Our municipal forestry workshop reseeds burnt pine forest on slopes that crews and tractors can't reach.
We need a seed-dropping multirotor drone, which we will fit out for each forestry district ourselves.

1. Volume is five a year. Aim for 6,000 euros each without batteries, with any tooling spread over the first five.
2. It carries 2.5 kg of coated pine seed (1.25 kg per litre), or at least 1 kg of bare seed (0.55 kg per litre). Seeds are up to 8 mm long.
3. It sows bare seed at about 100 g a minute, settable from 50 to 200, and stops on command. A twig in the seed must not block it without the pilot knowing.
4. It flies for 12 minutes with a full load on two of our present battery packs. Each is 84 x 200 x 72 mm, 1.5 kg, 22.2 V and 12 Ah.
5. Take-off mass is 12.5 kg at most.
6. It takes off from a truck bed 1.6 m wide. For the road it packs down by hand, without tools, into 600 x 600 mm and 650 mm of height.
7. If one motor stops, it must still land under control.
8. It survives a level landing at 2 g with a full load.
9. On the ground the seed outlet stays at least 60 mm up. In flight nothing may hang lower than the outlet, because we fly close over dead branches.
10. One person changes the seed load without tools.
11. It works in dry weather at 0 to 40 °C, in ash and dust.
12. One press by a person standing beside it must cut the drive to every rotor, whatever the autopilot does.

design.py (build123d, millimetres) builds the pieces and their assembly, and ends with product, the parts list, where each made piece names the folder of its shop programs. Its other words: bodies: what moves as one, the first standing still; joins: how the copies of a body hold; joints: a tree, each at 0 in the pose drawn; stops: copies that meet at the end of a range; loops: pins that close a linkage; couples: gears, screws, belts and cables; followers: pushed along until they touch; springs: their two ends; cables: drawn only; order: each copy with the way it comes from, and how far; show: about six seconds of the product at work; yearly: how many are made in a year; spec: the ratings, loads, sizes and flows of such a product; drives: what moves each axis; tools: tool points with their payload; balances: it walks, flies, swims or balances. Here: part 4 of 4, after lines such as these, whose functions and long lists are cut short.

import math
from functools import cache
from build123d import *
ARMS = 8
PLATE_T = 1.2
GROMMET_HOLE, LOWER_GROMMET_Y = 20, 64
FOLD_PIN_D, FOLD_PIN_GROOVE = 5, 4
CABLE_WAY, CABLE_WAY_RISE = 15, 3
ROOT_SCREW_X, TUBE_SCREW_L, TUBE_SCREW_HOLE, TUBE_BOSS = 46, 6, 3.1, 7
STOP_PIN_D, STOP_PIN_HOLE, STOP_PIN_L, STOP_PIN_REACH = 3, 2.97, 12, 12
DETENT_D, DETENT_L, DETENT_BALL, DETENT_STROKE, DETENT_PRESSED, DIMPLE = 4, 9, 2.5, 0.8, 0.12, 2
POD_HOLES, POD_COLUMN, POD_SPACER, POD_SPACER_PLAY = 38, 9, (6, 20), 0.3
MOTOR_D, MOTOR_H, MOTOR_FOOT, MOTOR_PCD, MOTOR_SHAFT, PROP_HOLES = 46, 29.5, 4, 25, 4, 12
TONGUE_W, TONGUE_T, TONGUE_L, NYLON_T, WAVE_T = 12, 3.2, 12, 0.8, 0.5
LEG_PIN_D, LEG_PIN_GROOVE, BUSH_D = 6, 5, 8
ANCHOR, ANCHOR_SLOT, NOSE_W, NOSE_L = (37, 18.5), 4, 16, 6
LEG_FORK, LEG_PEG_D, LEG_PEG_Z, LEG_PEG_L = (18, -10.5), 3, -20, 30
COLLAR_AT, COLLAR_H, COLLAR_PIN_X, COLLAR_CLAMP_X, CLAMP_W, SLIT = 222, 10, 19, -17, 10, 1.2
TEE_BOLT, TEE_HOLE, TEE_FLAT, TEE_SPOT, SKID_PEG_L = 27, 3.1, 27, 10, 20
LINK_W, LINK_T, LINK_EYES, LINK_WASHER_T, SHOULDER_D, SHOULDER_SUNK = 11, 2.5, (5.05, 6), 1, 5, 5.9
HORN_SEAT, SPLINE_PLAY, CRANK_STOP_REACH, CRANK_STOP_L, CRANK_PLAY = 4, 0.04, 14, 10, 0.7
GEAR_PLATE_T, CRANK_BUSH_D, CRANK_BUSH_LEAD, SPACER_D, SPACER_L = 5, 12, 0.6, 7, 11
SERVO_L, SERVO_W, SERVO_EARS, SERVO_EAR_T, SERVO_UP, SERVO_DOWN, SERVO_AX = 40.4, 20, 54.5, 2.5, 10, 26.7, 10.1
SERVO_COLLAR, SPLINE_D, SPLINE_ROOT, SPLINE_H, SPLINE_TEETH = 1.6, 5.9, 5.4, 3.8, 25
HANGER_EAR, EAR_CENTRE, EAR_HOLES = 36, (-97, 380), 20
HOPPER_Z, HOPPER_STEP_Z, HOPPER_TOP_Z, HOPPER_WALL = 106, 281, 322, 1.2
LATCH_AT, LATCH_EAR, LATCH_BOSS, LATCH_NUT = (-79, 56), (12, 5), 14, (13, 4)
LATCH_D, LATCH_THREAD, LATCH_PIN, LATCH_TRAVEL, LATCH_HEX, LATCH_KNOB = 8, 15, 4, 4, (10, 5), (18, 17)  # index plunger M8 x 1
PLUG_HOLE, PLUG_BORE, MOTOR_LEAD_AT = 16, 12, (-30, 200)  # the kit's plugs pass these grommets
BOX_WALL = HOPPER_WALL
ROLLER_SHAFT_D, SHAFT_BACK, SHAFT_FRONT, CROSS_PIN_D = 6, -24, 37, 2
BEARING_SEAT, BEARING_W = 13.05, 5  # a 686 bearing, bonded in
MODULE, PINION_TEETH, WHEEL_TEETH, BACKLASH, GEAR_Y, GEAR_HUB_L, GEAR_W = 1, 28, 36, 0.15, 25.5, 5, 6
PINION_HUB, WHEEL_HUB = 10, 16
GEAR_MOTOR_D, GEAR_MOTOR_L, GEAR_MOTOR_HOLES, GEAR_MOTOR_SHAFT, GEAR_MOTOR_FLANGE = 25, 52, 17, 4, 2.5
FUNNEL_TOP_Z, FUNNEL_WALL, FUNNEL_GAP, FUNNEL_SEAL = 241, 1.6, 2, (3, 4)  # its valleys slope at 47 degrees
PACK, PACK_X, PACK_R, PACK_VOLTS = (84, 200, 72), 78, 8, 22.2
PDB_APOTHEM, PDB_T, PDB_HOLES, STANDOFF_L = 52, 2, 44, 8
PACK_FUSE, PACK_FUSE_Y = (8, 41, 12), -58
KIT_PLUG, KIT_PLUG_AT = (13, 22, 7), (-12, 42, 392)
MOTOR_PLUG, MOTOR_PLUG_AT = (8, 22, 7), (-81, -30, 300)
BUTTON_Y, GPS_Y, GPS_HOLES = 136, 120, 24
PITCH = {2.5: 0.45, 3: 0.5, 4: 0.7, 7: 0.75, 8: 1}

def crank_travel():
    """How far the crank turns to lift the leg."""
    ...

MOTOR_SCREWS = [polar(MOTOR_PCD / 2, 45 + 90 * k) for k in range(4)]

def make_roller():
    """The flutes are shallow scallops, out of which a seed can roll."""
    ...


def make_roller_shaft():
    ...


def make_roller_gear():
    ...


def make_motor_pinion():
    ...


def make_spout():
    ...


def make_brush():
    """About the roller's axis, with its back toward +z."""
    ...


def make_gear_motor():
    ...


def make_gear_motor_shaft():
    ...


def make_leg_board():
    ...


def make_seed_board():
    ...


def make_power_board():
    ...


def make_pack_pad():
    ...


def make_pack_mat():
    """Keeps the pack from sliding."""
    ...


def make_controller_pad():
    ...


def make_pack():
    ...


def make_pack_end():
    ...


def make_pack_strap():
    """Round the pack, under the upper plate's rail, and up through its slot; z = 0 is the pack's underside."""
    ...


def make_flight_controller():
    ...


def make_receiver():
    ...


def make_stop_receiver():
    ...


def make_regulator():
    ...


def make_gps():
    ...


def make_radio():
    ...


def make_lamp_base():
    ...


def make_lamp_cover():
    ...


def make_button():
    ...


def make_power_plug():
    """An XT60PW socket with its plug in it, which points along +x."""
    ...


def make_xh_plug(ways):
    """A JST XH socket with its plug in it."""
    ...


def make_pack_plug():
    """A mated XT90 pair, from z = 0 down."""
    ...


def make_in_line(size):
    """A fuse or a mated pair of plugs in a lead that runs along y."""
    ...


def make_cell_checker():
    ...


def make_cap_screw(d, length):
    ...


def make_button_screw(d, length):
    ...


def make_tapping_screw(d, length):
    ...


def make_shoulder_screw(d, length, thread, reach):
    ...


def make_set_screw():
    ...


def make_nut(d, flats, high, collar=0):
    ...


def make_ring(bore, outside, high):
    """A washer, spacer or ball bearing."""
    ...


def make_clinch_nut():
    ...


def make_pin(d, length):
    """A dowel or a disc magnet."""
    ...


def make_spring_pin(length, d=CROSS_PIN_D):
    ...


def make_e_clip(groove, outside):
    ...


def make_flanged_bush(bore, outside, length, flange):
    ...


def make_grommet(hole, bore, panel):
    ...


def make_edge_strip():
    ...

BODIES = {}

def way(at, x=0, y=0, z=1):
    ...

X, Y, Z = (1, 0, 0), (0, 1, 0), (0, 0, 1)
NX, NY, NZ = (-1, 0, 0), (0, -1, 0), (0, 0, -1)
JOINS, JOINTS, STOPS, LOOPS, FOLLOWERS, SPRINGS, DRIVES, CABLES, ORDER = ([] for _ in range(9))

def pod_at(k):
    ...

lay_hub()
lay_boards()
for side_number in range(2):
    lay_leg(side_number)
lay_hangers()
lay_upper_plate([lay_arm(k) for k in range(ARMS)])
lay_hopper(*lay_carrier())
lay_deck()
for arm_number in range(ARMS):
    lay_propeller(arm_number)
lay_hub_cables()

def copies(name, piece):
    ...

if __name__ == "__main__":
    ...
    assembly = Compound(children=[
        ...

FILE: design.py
        *copies("Roller", make_roller()),  # Roller
        *copies("Roller shaft", make_roller_shaft()),  # Roller shaft
        *copies("Roller gear", make_roller_gear()),  # Roller gear
        *copies("Motor pinion", make_motor_pinion()),  # Motor pinion
        *copies("Spout", make_spout()),  # Spout
        *copies("Brush", make_brush()),  # Brush
        *copies("Gear motor", make_gear_motor()),  # Gear motor
        *copies("Gear motor shaft", make_gear_motor_shaft()),  # Gear motor shaft
        *copies("Roller bearing", make_ring(ROLLER_SHAFT_D, 13, BEARING_W)),  # Roller bearing
        *copies("Power board", make_power_board()),  # Power board
        *copies("Leg board", make_leg_board()),  # Leg board
        *copies("Seed board", make_seed_board()),  # Seed board
        *copies("Pack pad", make_pack_pad()),  # Pack pad
        *copies("Pack mat", make_pack_mat()),  # Pack mat
        *copies("Controller pad", make_controller_pad()),  # Controller pad
        *copies("Pack", make_pack()),  # Pack
        *copies("Pack end", make_pack_end()),  # Pack end
        *copies("Pack strap", make_pack_strap()),  # Pack strap
        *copies("Pack plug", make_pack_plug()),  # Pack plug
        *copies("Pack fuse", make_in_line(PACK_FUSE)),  # Pack fuse
        *copies("Kit plug", make_in_line(KIT_PLUG)),  # Kit plug
        *copies("Motor plug", make_in_line(MOTOR_PLUG)),  # Motor plug
        *copies("Cell checker", make_cell_checker()),  # Cell checker
        *copies("Balance plug", make_xh_plug(7)),  # Balance plug
        *copies("Power plug", make_power_plug()),  # Power plug
        *copies("Four-way plug", make_xh_plug(4)),  # Four-way plug
        *copies("Three-way plug", make_xh_plug(3)),  # Three-way plug
        *copies("Two-way plug", make_xh_plug(2)),  # Two-way plug
        *copies("Ribbon plug", make_xh_plug(13)),  # Ribbon plug

        *copies("Flight controller", make_flight_controller()),  # Flight controller
        *copies("Receiver", make_receiver()),  # Receiver
        *copies("Stop receiver", make_stop_receiver()),  # Stop receiver
        *copies("Regulator", make_regulator()),  # Regulator
        *copies("Satellite receiver", make_gps()),  # Satellite receiver
        *copies("Radio", make_radio()),  # Radio
        *copies("Lamp base", make_lamp_base()),  # Lamp base
        *copies("Lamp cover", make_lamp_cover()),  # Lamp cover
        *copies("Arming button", make_button()),  # Arming button
        *copies("Button nut", make_nut(7, 10, 1.8)),  # Button nut
        *copies("Plate screw", make_button_screw(3, 6)),  # Plate screw
        *copies("Tray screw", make_button_screw(3, 5)),  # Tray screw
        *copies("Puck screw", make_button_screw(3, 6)),  # Puck screw
        *copies("Hanger screw", make_button_screw(3, 8)),  # Hanger screw
        *copies("Ear screw", make_button_screw(3, 6)),  # Ear screw
        *copies("Motor screw", make_button_screw(3, 5)),  # Motor screw
        *copies("Gear motor screw", make_button_screw(3, 6)),  # Gear motor screw
        *copies("Power board screw", make_button_screw(3, 6)),  # Power board screw
        *copies("Leg board screw", make_button_screw(3, 14)),  # Leg board screw
        *copies("Controller screw", make_button_screw(2.5, 5)),  # Controller screw
        *copies("Prop screw", make_button_screw(3, 14)),  # Prop screw
        *copies("Lid bolt", make_button_screw(3, 10)),  # Lid bolt
        *copies("Bar bolt", make_button_screw(3, 8)),  # Bar bolt
        *copies("Stud", make_cap_screw(4, 8)),  # Stud
        *copies("Pod screw", make_button_screw(3, 8)),  # Pod screw
        *copies("Clamp screw", make_cap_screw(2.5, 14)),  # Clamp screw
        *copies("Leg bracket screw", make_cap_screw(3, 10)),  # Leg bracket screw
        *copies("Socket screw", make_cap_screw(3, 12)),  # Socket screw
        *copies("Gear plate screw", make_cap_screw(3, 10)),  # Gear plate screw
        *copies("Servo screw", make_cap_screw(3, 18)),  # Servo screw
        *copies("Horn screw", make_cap_screw(3, 8)),  # Horn screw
        *copies("Tee bolt", make_button_screw(3, 32)),  # Tee bolt
        *copies("Tube screw", make_button_screw(3, TUBE_SCREW_L)),  # Tube screw
        *copies("Tapping screw", make_tapping_screw(2.9, 9.5)),  # Tapping screw
        *copies("Cover screw", make_tapping_screw(2.9, 9.5)),  # Cover screw
        *copies("Seed board screw", make_tapping_screw(2.2, 6.5)),  # Seed board screw
        *copies("Brush screw", make_tapping_screw(2.2, 6.5)),  # Brush screw
        *copies("Set screw", make_set_screw()),  # Set screw
        *copies("Blade screw", make_shoulder_screw(4, 6, 3, 7)),  # Blade screw
        *copies("Link screw", make_shoulder_screw(SHOULDER_D, 10, 4, 8)),  # Link screw
        *copies("Lock screw", make_button_screw(3, 6)),  # Lock screw
        *copies("Clamp nut", make_nut(2.5, 5, 2, 2.75)),  # Clamp nut
        *copies("Lock nut", make_nut(3, 5.5, 2.4, 4)),  # Lock nut
        *copies("Stud nut", make_nut(4, 7, 3.2, 5)),  # Stud nut
        *copies("Latch nut", make_nut(LATCH_D, *LATCH_NUT)),  # Latch nut
        *copies("Clinch nut", make_clinch_nut()),  # Clinch nut
        *copies("Blade washer", make_ring(4.3, 9, NYLON_T)),  # Blade washer
        *copies("Link washer", make_ring(5.3, 10, LINK_WASHER_T)),  # Link washer
        *copies("Servo washer", make_ring(3.2, 7, 0.5)),  # Servo washer
        *copies("Lock cap", make_ring(3.2, 9, 0.8)),  # Lock cap
        *copies("Blade wave washer", make_ring(4.3, 9, WAVE_T)),  # Blade wave washer
        *copies("Lock washer", make_ring(6.2, 10, WAVE_T)),  # Lock washer
        *copies("Fold pin clip", make_e_clip(FOLD_PIN_GROOVE, 9)),  # Fold pin clip
        *copies("Leg pin clip", make_e_clip(LEG_PIN_GROOVE, 11)),  # Leg pin clip
        *copies("Stop pin", make_pin(STOP_PIN_D, STOP_PIN_L)),  # Stop pin
        *copies("Crank stop", make_pin(STOP_PIN_D, CRANK_STOP_L)),  # Crank stop
        *copies("Anchor pin", make_spring_pin(NOSE_W)),  # Anchor pin
        *copies("Collar pin", make_spring_pin(CLAMP_W)),  # Collar pin
        *copies("Flap pin", make_spring_pin(16)),  # Flap pin
        *copies("Roller pin", make_spring_pin(16)),  # Roller pin
        *copies("Gear pin", make_spring_pin(WHEEL_HUB)),  # Gear pin
        *copies("Leg peg", make_spring_pin(LEG_PEG_L, LEG_PEG_D)),  # Leg peg
        *copies("Skid peg", make_spring_pin(SKID_PEG_L, LEG_PEG_D)),  # Skid peg
        *copies("Magnet", make_pin(6, 3)),  # Magnet
        *copies("Leg bush", make_flanged_bush(LEG_PIN_D, BUSH_D, 6, 12)),  # Leg bush
        *copies("Crank bush", make_flanged_bush(10, CRANK_BUSH_D, 7, 18)),  # Crank bush
        *copies("Standoff", make_ring(3, 6, STANDOFF_L)),  # Standoff
        *copies("Board spacer", make_ring(3.2, 6, STANDOFF_L)),  # Board spacer
        *copies("Plate grommet", make_grommet(GROMMET_HOLE, 15, PLATE_T)),  # Plate grommet
        *copies("Edge strip", make_edge_strip()),  # Edge strip
        *copies("Arm grommet", make_ring(10, CABLE_WAY - 0.1, 4)),  # Arm grommet
        *copies("Kit grommet", make_grommet(PLUG_HOLE, PLUG_BORE, BOX_WALL)),  # Kit grommet
    ])


def made(folder, material, finish):
    return {"folder": folder, "material": material, "finish": finish}


def bought(name, material, finish, grams, **more):
    return {"bought": name, "material": material, "finish": finish, "grams": grams, **more}


def screw(name):
    return {"bought": name, "finish": "blackened steel"}


def thread(d, start, end, male=False):
    return {"male": male, "d": d, "pitch": PITCH[d], "from": start, "to": end}


FRAME_ALLOY = "aluminium 7075-T6"
ALLOY, HARD_ALLOY, SHEET_ALLOY, BAR_ALLOY = "aluminium 6061-T6", "aluminium 7075-T6", "aluminium 5052-H32", "aluminium 6063-T6"
PIN_STEEL, STAINLESS_SHEET = "alloy steel 42CrMo4", "stainless steel 304"
STAINLESS, ACETAL, RUBBER, BUSH = "stainless steel 303", "acetal (POM)", "rubber EPDM", "filled pa6 with solid lubricant"
BLACK, RED, ANODISED, BOARD = "black plastic", "#a81830 plastic", "black anodised", "green plastic"
MOTOR = "brushless outrunner motor 4114, 400 KV, 22.2 V 500 W, shaft 4"
SERVO = "digital servo of standard size, metal gears, 270 deg, 7.4 V, 3.2 N m"
GEAR_MOTOR = "gear motor 25 mm, 12 V, 100:1, 77 rpm, 0.45 N m"
PACK_NAME = "lithium polymer pack, 6 cells, 22.2 V 12 Ah 15 C, in a padded sleeve, with balance lead"
LAMP = "status lamp module, three-colour LED, 5 V"
DETENT = "ball plunger M4 x 9, slot, steel, 4 to 9 N"
LATCH = "index plunger M8x1, pin 4, travel 4, no rest position"
SPRING_PIN = bought("slotted spring pin ISO 8752 2 x 16, heavy duty, 2.82 kN", "spring steel", "oiled spring steel", 0.24, flexible=True)
EAR_THREADS = [thread(3, (x, 0, 0), (x, 0, 5)) for x in (-EAR_HOLES / 2, EAR_HOLES / 2)]


def flying(turns, sown=0, lift=0):
    """Where the drives stand after so many turns of the rotors and of the seed motor."""
    spin = {f"rotor {k + 1}": 360 * turns * (1 if k % 2 else -1) for k in range(ARMS)}
    return {**spin, "seed motor": 360 * sown, "right crank": lift, "left crank": lift}


product = {
    "name": "Seed-dropping octocopter",
    "yearly": 5,
    "pieces": {
        "Lower plate": made("lower_plate", FRAME_ALLOY, ANODISED),
        "Upper plate": made("upper_plate", FRAME_ALLOY, ANODISED),
        "Tray": made("tray", SHEET_ALLOY, ANODISED),
        "Mast": made("mast", "PA12", BLACK),
        "Post": made("post", ALLOY, ANODISED),
        "Post web": made("post_web", "PA12", BLACK),
        "Hinge bracket": made("hinge_bracket", ALLOY, ANODISED),
        "Lock lever": made("lock_lever", ALLOY, "#c01428 anodised"),
        "Lock post": made("lock_post", PIN_STEEL, "zinc steel"),
        "Fold pin": made("fold_pin", PIN_STEEL, "zinc steel"),
        "Friction washer": made("friction_washer", RUBBER, "black rubber"),
        "Fold buffer": bought("rubber edge strip for a 1.2 mm panel, 26 long", "rubber", "black rubber", 0.3, flexible=True),
        "Detent body": bought(DETENT, "mild steel", "blackened steel", 0.67, threads=[thread(DETENT_D, (0, 0, -DETENT_L), (0, 0, 0), True)]),
        "Detent ball": bought(DETENT, "hardened steel", "hardened steel", 0.064),
        "Black root": made("arm_root", "PA12", BLACK),
        "Red root": made("arm_root", "PA12", RED),
        "Arm tube": made("arm_tube", FRAME_ALLOY, ANODISED),
        "Black pod": made("pod", "PA12", BLACK),
        "Red pod": made("pod", "PA12", RED),
        "Pod damper": made("pod_damper", RUBBER, "black rubber"),
        "Cable grip": made("cable_grip", RUBBER, "black rubber"),
        "Phase grommet": made("phase_grommet", RUBBER, "black rubber"),
        "Motor plate": made("motor_plate", HARD_ALLOY, ANODISED),
        "Heat sink": made("heat_sink", ALLOY, ANODISED),
        "Lens": made("lens", "acrylic", "clear"),
        "Thermal pad": made("thermal_pad", "silicone", "grey rubber"),
        "Speed controller": made("speed_controller", "FR4", BOARD),
        "Pod spacer": bought("aluminium round spacer M3 x 20, threaded, outside 6", "aluminium", "plain aluminium", 1.21, threads=[thread(3, (0, 0, 0), (0, 0, POD_SPACER[1]))]),
        "Phase plug": bought("MR30 3-pole in-line socket with its plug, 30 A", "pa6", "yellow plastic", 2.5),
        "Motor base": bought(MOTOR, "aluminium", ANODISED, 18, threads=[thread(3, (x, y, 0), (x, y, MOTOR_FOOT)) for x, y in MOTOR_SCREWS]),
        "Motor stator": bought(MOTOR, "copper on silicon steel", "copper", 84),
        "Motor bearing": bought(MOTOR, "steel", "steel", 1),
        "Motor bell": bought(MOTOR, "aluminium and steel", ANODISED, 54, threads=[thread(3, (x, 0, MOTOR_H), (x, 0, MOTOR_H - 5.5)) for x in (-PROP_HOLES / 2, PROP_HOLES / 2)]),
        "Prop yoke": made("prop_yoke", HARD_ALLOY, ANODISED),
        "Prop strap": made("prop_strap", HARD_ALLOY, ANODISED),
        "CW blade": bought("folding propeller blade, 376 x 132, clockwise", "carbon-filled nylon", BLACK, 6.5),
        "CCW blade": bought("folding propeller blade, 376 x 132, anticlockwise", "carbon-filled nylon", BLACK, 6.5),
        "Leg bracket": made("leg_bracket", ALLOY, ANODISED),
        "Leg socket": made("leg_socket", ALLOY, ANODISED),
        "Leg pin": made("leg_pin", PIN_STEEL, "zinc steel"),
        "Leg tube": made("leg_tube", FRAME_ALLOY, ANODISED),
        "Spring collar": made("spring_collar", "PA12", BLACK),
        "Tee": made("tee", ALLOY, ANODISED),
        "Skid": made("skid", FRAME_ALLOY, ANODISED),
        "Bumper": made("bumper", RUBBER, "black rubber"),
        "Gear plate": made("gear_plate", ALLOY, ANODISED),
        "Servo spacer": made("servo_spacer", ALLOY, ANODISED),
        "Crank": made("crank", HARD_ALLOY, ANODISED),
        "Link": made("link", STAINLESS_SHEET, "stainless steel"),
        "Servo case": bought(SERVO, "pa6, glass-filled", BLACK, 63.8),
        "Servo output": bought(SERVO, "brass", "brass", 1.2, threads=[thread(3, (0, 0, SERVO_UP + SERVO_COLLAR + SPLINE_H), (0, 0, SERVO_UP + SERVO_COLLAR - 1))]),
        "Leg spring": bought("extension spring 0.8 x 7 with one long hook, free length 174, 0.25 N/mm", "stainless spring steel", "stainless steel", 5.5),
        "Hanger": made("hanger", SHEET_ALLOY, ANODISED),
        "Cross bar": made("cross_bar", BAR_ALLOY, ANODISED),
        "Stay": made("stay", SHEET_ALLOY, ANODISED),
        "Latch body": bought(LATCH, "zinc steel", "zinc steel", 6, threads=[thread(LATCH_D, (0, 0, -1), (0, 0, -LATCH_THREAD), True)]),
        "Latch pin": bought(LATCH, "steel pin, blackened, with a pa6 knob", "black", 6),
        "Hopper": made("hopper", "PA12", "black paint"),
        "Hopper lid": made("hopper_lid", "PA12", BLACK),
        "Filler flap": made("filler_flap", "PA12", BLACK),
        "Controller box": made("controller_box", "PA12", BLACK),
        "Funnel": made("funnel", "PA12", "white plastic"),
        "Funnel seal": made("funnel_seal", "foam", "black foam"),
        "Meter housing": made("meter_housing", "PA12", "white plastic"),
        "Meter cover": made("meter_cover", "PA12", "white plastic"),
        "Roller": made("roller", ACETAL, BLACK),
        "Roller shaft": made("roller_shaft", STAINLESS, "stainless steel"),
        "Roller gear": made("roller_gear", ACETAL, BLACK),
        "Motor pinion": made("motor_pinion", HARD_ALLOY, ANODISED),
        "Spout": made("spout", ACETAL, BLACK),
        "Brush": bought("block brush 35 x 11, soft nylon bristles 16 long", "nylon", BLACK, 4),
        "Gear motor": bought(GEAR_MOTOR, "steel", "zinc steel", 88, threads=[thread(3, (0, y, 0), (0, y, -4.5)) for y in (-GEAR_MOTOR_HOLES / 2, GEAR_MOTOR_HOLES / 2)]),
        "Gear motor shaft": bought(GEAR_MOTOR, "steel", "steel", 2),
        "Roller bearing": {"bought": "BEARING 686"},
        "Power board": made("power_board", "FR4", BOARD),
        "Leg board": made("leg_board", "FR4", BOARD),
        "Seed board": made("seed_board", "FR4", BOARD),
        "Pack pad": made("pack_pad", "foam", "black foam"),
        "Pack mat": made("pack_mat", RUBBER, "black rubber"),
        "Controller pad": made("controller_pad", "foam", "grey foam"),
        "Pack": bought(PACK_NAME, "lithium polymer cells", "#2a5c9c plastic", 1496),
        "Pack end": bought(PACK_NAME, "foam", "light grey plastic", 2),
        "Pack strap": bought("hook-and-loop strap 18 x 400 with buckle", "fabric", "black fabric", 6, flexible=True),
        "Pack plug": bought("XT90-S anti-spark plug and socket, 90 A", "pa6", "#e0b040 plastic", 16),
        "Pack fuse": bought("in-line MIDI fuse 100 A, 32 V, in its sleeve", "pa6 and copper", BLACK, 7),
        "Kit plug": bought("JST SM 4-way in-line socket with its plug, 3 A", "pa6", BLACK, 1.5),
        "Motor plug": bought("JST SM 2-way in-line socket with its plug, 3 A", "pa6", BLACK, 1),
        "Cell checker": bought("cell voltage alarm, 6 cells", "abs", "white plastic", 12),
        "Balance plug": bought("JST XH 7-way balance plug with its guard", "pa6", "white plastic", 1),
        "Power plug": bought("XT60PW socket with its plug, 60 A", "pa6", "yellow plastic", 7),
        "Four-way plug": bought("JST XH 4-way socket with its plug, 3 A", "pa6", "white plastic", 0.6),
        "Three-way plug": bought("JST XH 3-way socket with its plug, 3 A", "pa6", "white plastic", 0.5),
        "Two-way plug": bought("JST XH 2-way socket with its plug, 3 A", "pa6", "white plastic", 0.4),
        "Ribbon plug": bought("JST XH 13-way socket with its plug, 3 A", "pa6", "white plastic", 1.5),
        "Flight controller": bought("flight controller with gyroscopes, accelerometers and barometer, 14 outputs, 5 V", "abs", BLACK, 38),
        "Receiver": bought("radio control receiver 2.4 GHz, 5 V", "abs", BLACK, 16),
        "Stop receiver": bought("coded radio stop 868 MHz, range 50 m: receiver with latching contact, 7 to 36 V, and a hand-held sender", "abs", BLACK, 18),
        "Regulator": bought("switching regulator module, 7 to 36 V in, 5 V 5 A", "abs", BLACK, 14),
        "Satellite receiver": bought("satellite receiver with compass, 5 V", "abs", BLACK, 32, threads=[thread(3, (0, y, 0), (0, y, 5)) for y in (-GPS_HOLES / 2, GPS_HOLES / 2)]),
        "Radio": bought("telemetry radio 433 MHz, 5 V", "abs", BLACK, 24, threads=EAR_THREADS),
        "Lamp base": bought(LAMP, "abs", BLACK, 9, threads=EAR_THREADS),
        "Lamp cover": bought(LAMP, "pc", "#d4dfcf plastic", 4),
        "Arming button": bought("latching push button, M7 x 0.75", "pa6", "red plastic", 3, threads=[thread(7, (0, 0, -PLATE_T), (0, 0, 3), True)]),
        "Button nut": bought("panel nut M7 x 0.75", "brass", "nickel", 0.6, threads=[thread(7, (0, 0, 0), (0, 0, 1.8))]),
        "Plate screw": screw("ISO7380 M3x6"),
        "Tray screw": screw("ISO7380 M3x5"),
        "Puck screw": {"bought": "ISO7380 M3x6", "finish": "stainless steel"},
        "Hanger screw": screw("ISO7380 M3x8"),
        "Ear screw": screw("ISO7380 M3x6"),
        "Motor screw": screw("ISO7380 M3x5"),
        "Gear motor screw": screw("ISO7380 M3x6"),
        "Power board screw": screw("ISO7380 M3x6"),
        "Leg board screw": screw("ISO7380 M3x14"),
        "Controller screw": screw("ISO7380 M2.5x5"),
        "Prop screw": screw("ISO7380 M3x14"),
        "Lid bolt": {"bought": "ISO7380 M3x10", "finish": "stainless steel"},
        "Bar bolt": {"bought": "ISO7380 M3x8", "finish": "stainless steel"},
        "Stud": {"bought": "ISO4762 M4x8", "finish": "stainless steel"},
        "Pod screw": screw("ISO7380 M3x8"),
        "Clamp screw": screw("ISO4762 M2.5x14"),
        "Leg bracket screw": screw("ISO4762 M3x10"),
        "Socket screw": screw("ISO4762 M3x12"),
        "Gear plate screw": screw("ISO4762 M3x10"),
        "Servo screw": screw("ISO4762 M3x18"),
        "Horn screw": screw("ISO4762 M3x8"),
        "Tee bolt": screw("ISO7380 M3x32"),
        "Tube screw": bought("thread-forming screw for plastics 3 x 6, button head, flat end", "hardened steel", "blackened steel", 0.45, threads=[{**thread(3, (0, 0, 0), (0, 0, -TUBE_SCREW_L), True), "pitch": -1.1}]),
        "Tapping screw": screw("TAPPING 2.9x9.5"),
        "Cover screw": screw("TAPPING 2.9x9.5"),
        "Seed board screw": screw("TAPPING 2.2x6.5"),
        "Brush screw": screw("TAPPING 2.2x6.5"),
        "Set screw": screw("ISO4026 M3x3"),
        "Blade screw": bought("shoulder screw 4 x 6, M3, 12.9", "alloy steel 12.9", "blackened steel", 1.7, threads=[thread(3, (0, 0, 0), (0, 0, -7), True)]),
        "Link screw": bought("shoulder screw 5 x 10, M4, 12.9", "alloy steel 12.9", "blackened steel", 4, threads=[thread(4, (0, 0, 0), (0, 0, -8), True)]),
        "Lock screw": screw("ISO7380 M3x6"),
        "Clamp nut": screw("ISO10511 M2.5"),
        "Lock nut": screw("ISO10511 M3"),
        "Stud nut": {"bought": "ISO10511 M4", "finish": "stainless steel"},
        "Latch nut": {"bought": "ISO4035 M8x1"},
        "Clinch nut": {"bought": "CLINCH M3"},
        "Blade washer": {"bought": "NYLON M4", "finish": BLACK},
        "Link washer": {"bought": "NYLON M5", "finish": BLACK},
        "Servo washer": screw("ISO7089 M3"),
        "Lock cap": bought("large or penny washer ISO7093 M3, 9 x 0.8, zinc steel", "mild steel", "zinc steel", 0.35),
        "Blade wave washer": bought("wave spring washer 4.3 x 9 x 0.15, free height 1, 20 N at 0.5", "stainless spring steel", "stainless steel", 0.06, flexible=True),
        "Lock washer": bought("wave spring washer 6.2 x 10 x 0.2, free height 0.9, 22 N at 0.5", "stainless spring steel", "stainless steel", 0.09, flexible=True),
        "Fold pin clip": {"bought": "DIN6799 4"},
        "Leg pin clip": {"bought": "DIN6799 5"},
        "Stop pin": {"bought": "ISO2338 3x12"},
        "Crank stop": {"bought": "ISO2338 3x10"},
        "Anchor pin": SPRING_PIN,
        "Collar pin": bought("slotted spring pin ISO 8752 2 x 10, heavy duty, 2.82 kN", "spring steel", "oiled spring steel", 0.15, flexible=True),
        "Flap pin": SPRING_PIN,
        "Roller pin": SPRING_PIN,
        "Gear pin": SPRING_PIN,
        "Leg peg": bought("slotted spring pin ISO 8752 3 x 30, heavy duty, 6.32 kN", "spring steel", "oiled spring steel", 0.99, flexible=True),
        "Skid peg": bought("slotted spring pin ISO 8752 3 x 20, heavy duty, 6.32 kN", "spring steel", "oiled spring steel", 0.66, flexible=True),
        "Magnet": {"bought": "MAGNET 6x3"},
        "Leg bush": bought("flanged plain bush 6 x 8 x 6, flange 12, plastic", BUSH, "dark grey plastic", 0.28),
        "Crank bush": bought("flanged composite bush 10 x 12 x 7, flange 18", "mild steel strip with sintered bronze and PTFE lining", "tin-plated steel", 2.87),
        "Standoff": bought("aluminium round spacer M3 x 8, threaded, outside 6", "aluminium", "plain aluminium", 0.48, threads=[thread(3, (0, 0, 0), (0, 0, STANDOFF_L))]),
        "Board spacer": bought("aluminium round spacer M3 x 8, plain, outside 6", "aluminium", "plain aluminium", 0.44),
        "Plate grommet": bought("rubber grommet for a 20 mm hole, 20 x 15, 1.5 mm panel", "rubber", "black rubber", 1.5, flexible=True),
        "Edge strip": bought("rubber edge strip for a 1.2 mm panel, 130 long", "rubber", "black rubber", 1.1, flexible=True),
        "Arm grommet": bought("rubber sleeve grommet 15 x 10 x 4", "rubber", "black rubber", 0.45, flexible=True),
        "Kit grommet": bought("rubber grommet for a 16 mm hole, 16 x 12, 1.5 mm panel", "rubber", "black rubber", 1.38, flexible=True),
    },
    "bodies": {"frame": ["Lower plate-1"], **BODIES},
    "joins": JOINS,  # every screw in metal that has no lock nut also takes medium threadlocker
    "joints": JOINTS,
    "stops": STOPS,
    "loops": LOOPS,
    "followers": FOLLOWERS,
    "couples": [{"follows": "seed roller", "drive": "seed motor", "ratio": PINION_TEETH / WHEEL_TEETH, "between": ["Roller gear-1", "Motor pinion-1"]}],
    "springs": SPRINGS,
    "drives": DRIVES,
    "tools": [{"on": "Hopper-1", "at": [0, 0, (FUNNEL_TOP_Z + HOPPER_TOP_Z) / 2], "payload_kg": 2.5}],
    "balances": True,
    # 22.2 V, 84 A in hover with seed and 180 A at most: two packs, each through a 90 A plug, a 100 A fuse and a pair of 8 mm2 leads to the power board, which has a surge diode.
    # The packs have no cut-off, which would drop the aircraft: the flight controller reads their voltage through the ribbon and lands, and an alarm watches one pack's cells.
    # 22.2 V, 22 A a rotor: a 40 A fuse of its own, an XT60 plug and a 2 x 2.5 mm2 coaxial lead to its controller; three 1 mm2 silicone phase leads and an MR30 plug to the motor; no encoder or brake.
    # Each controller has 940 uF of hybrid capacitors, good for 9 A of ripple against 7 A in hover, and a surge diode.
    # 7.4 V, 3 A: the leg board's converter, fused on the power board; a three-wire lead to each servo, which has its own potentiometer. Lifting takes 1 A a leg; the converter limits a stall to about 4 A.
    # 12 V, 1.5 A: the seed board's converter, fused on the power board and parted at the kit's plug. A bridge drives the gear motor both ways and limits it to 1.5 A;
    # when its shunt shows a jam, the roller backs off and tries again, and the kit's fourth wire tells the flight controller.
    # 5 V, 5 A: the regulator module feeds the flight controller, and through it receiver, satellite receiver, radio and lamp, each by its own lead.
    # Signals: a ribbon takes ten pulse outputs to the power board, and three-core leads take them on to each controller and the leg board, whose inlet has four ways, one of them empty.
    # All pulses and the jam signal are 3.3 V, as is the logic of every board.
    # Stop: the latching arming button, under the hub's front edge, grounds the third wire of each arm's signal lead. That turns off every controller's logic supply
    # and so its gates, whatever the flight controller does. In the air the radio's kill switch ends all pulses. Only the pack plugs part the supply.
    # The stop receiver's latching contact grounds the same wire. It takes the packs' voltage, fused on the power board, and is set to stay closed until they are unplugged.
    "cables": CABLES,
    "order": ORDER,
    "show": [
        {"move": flying(3), "seconds": 1.2, "steady": True},
        {"move": flying(7, 0, round(crank_travel())), "seconds": 1.5, "steady": True},
        {"move": flying(13, 2, round(crank_travel())), "seconds": 2.2, "steady": True},
        {"move": flying(17, 3), "seconds": 1.5, "steady": True},
    ],
    "spec": {
        "grams": 8500,
        "volts": PACK_VOLTS,
        "watts": 1850,
        "loads": [{"on": "Motor plate-1", "newtons": 25, "way": way(pod_at(0))}, {"on": "Hopper-1", "newtons": 50, "way": list(NZ)}, {"on": "Hopper-1", "newtons": 50, "way": list(Y)}, {"on": "Tee-1", "newtons": 117, "way": list(Z)}],  # full thrust of a rotor; the seed, down and forward, and a landing, at 2 g
    },
}
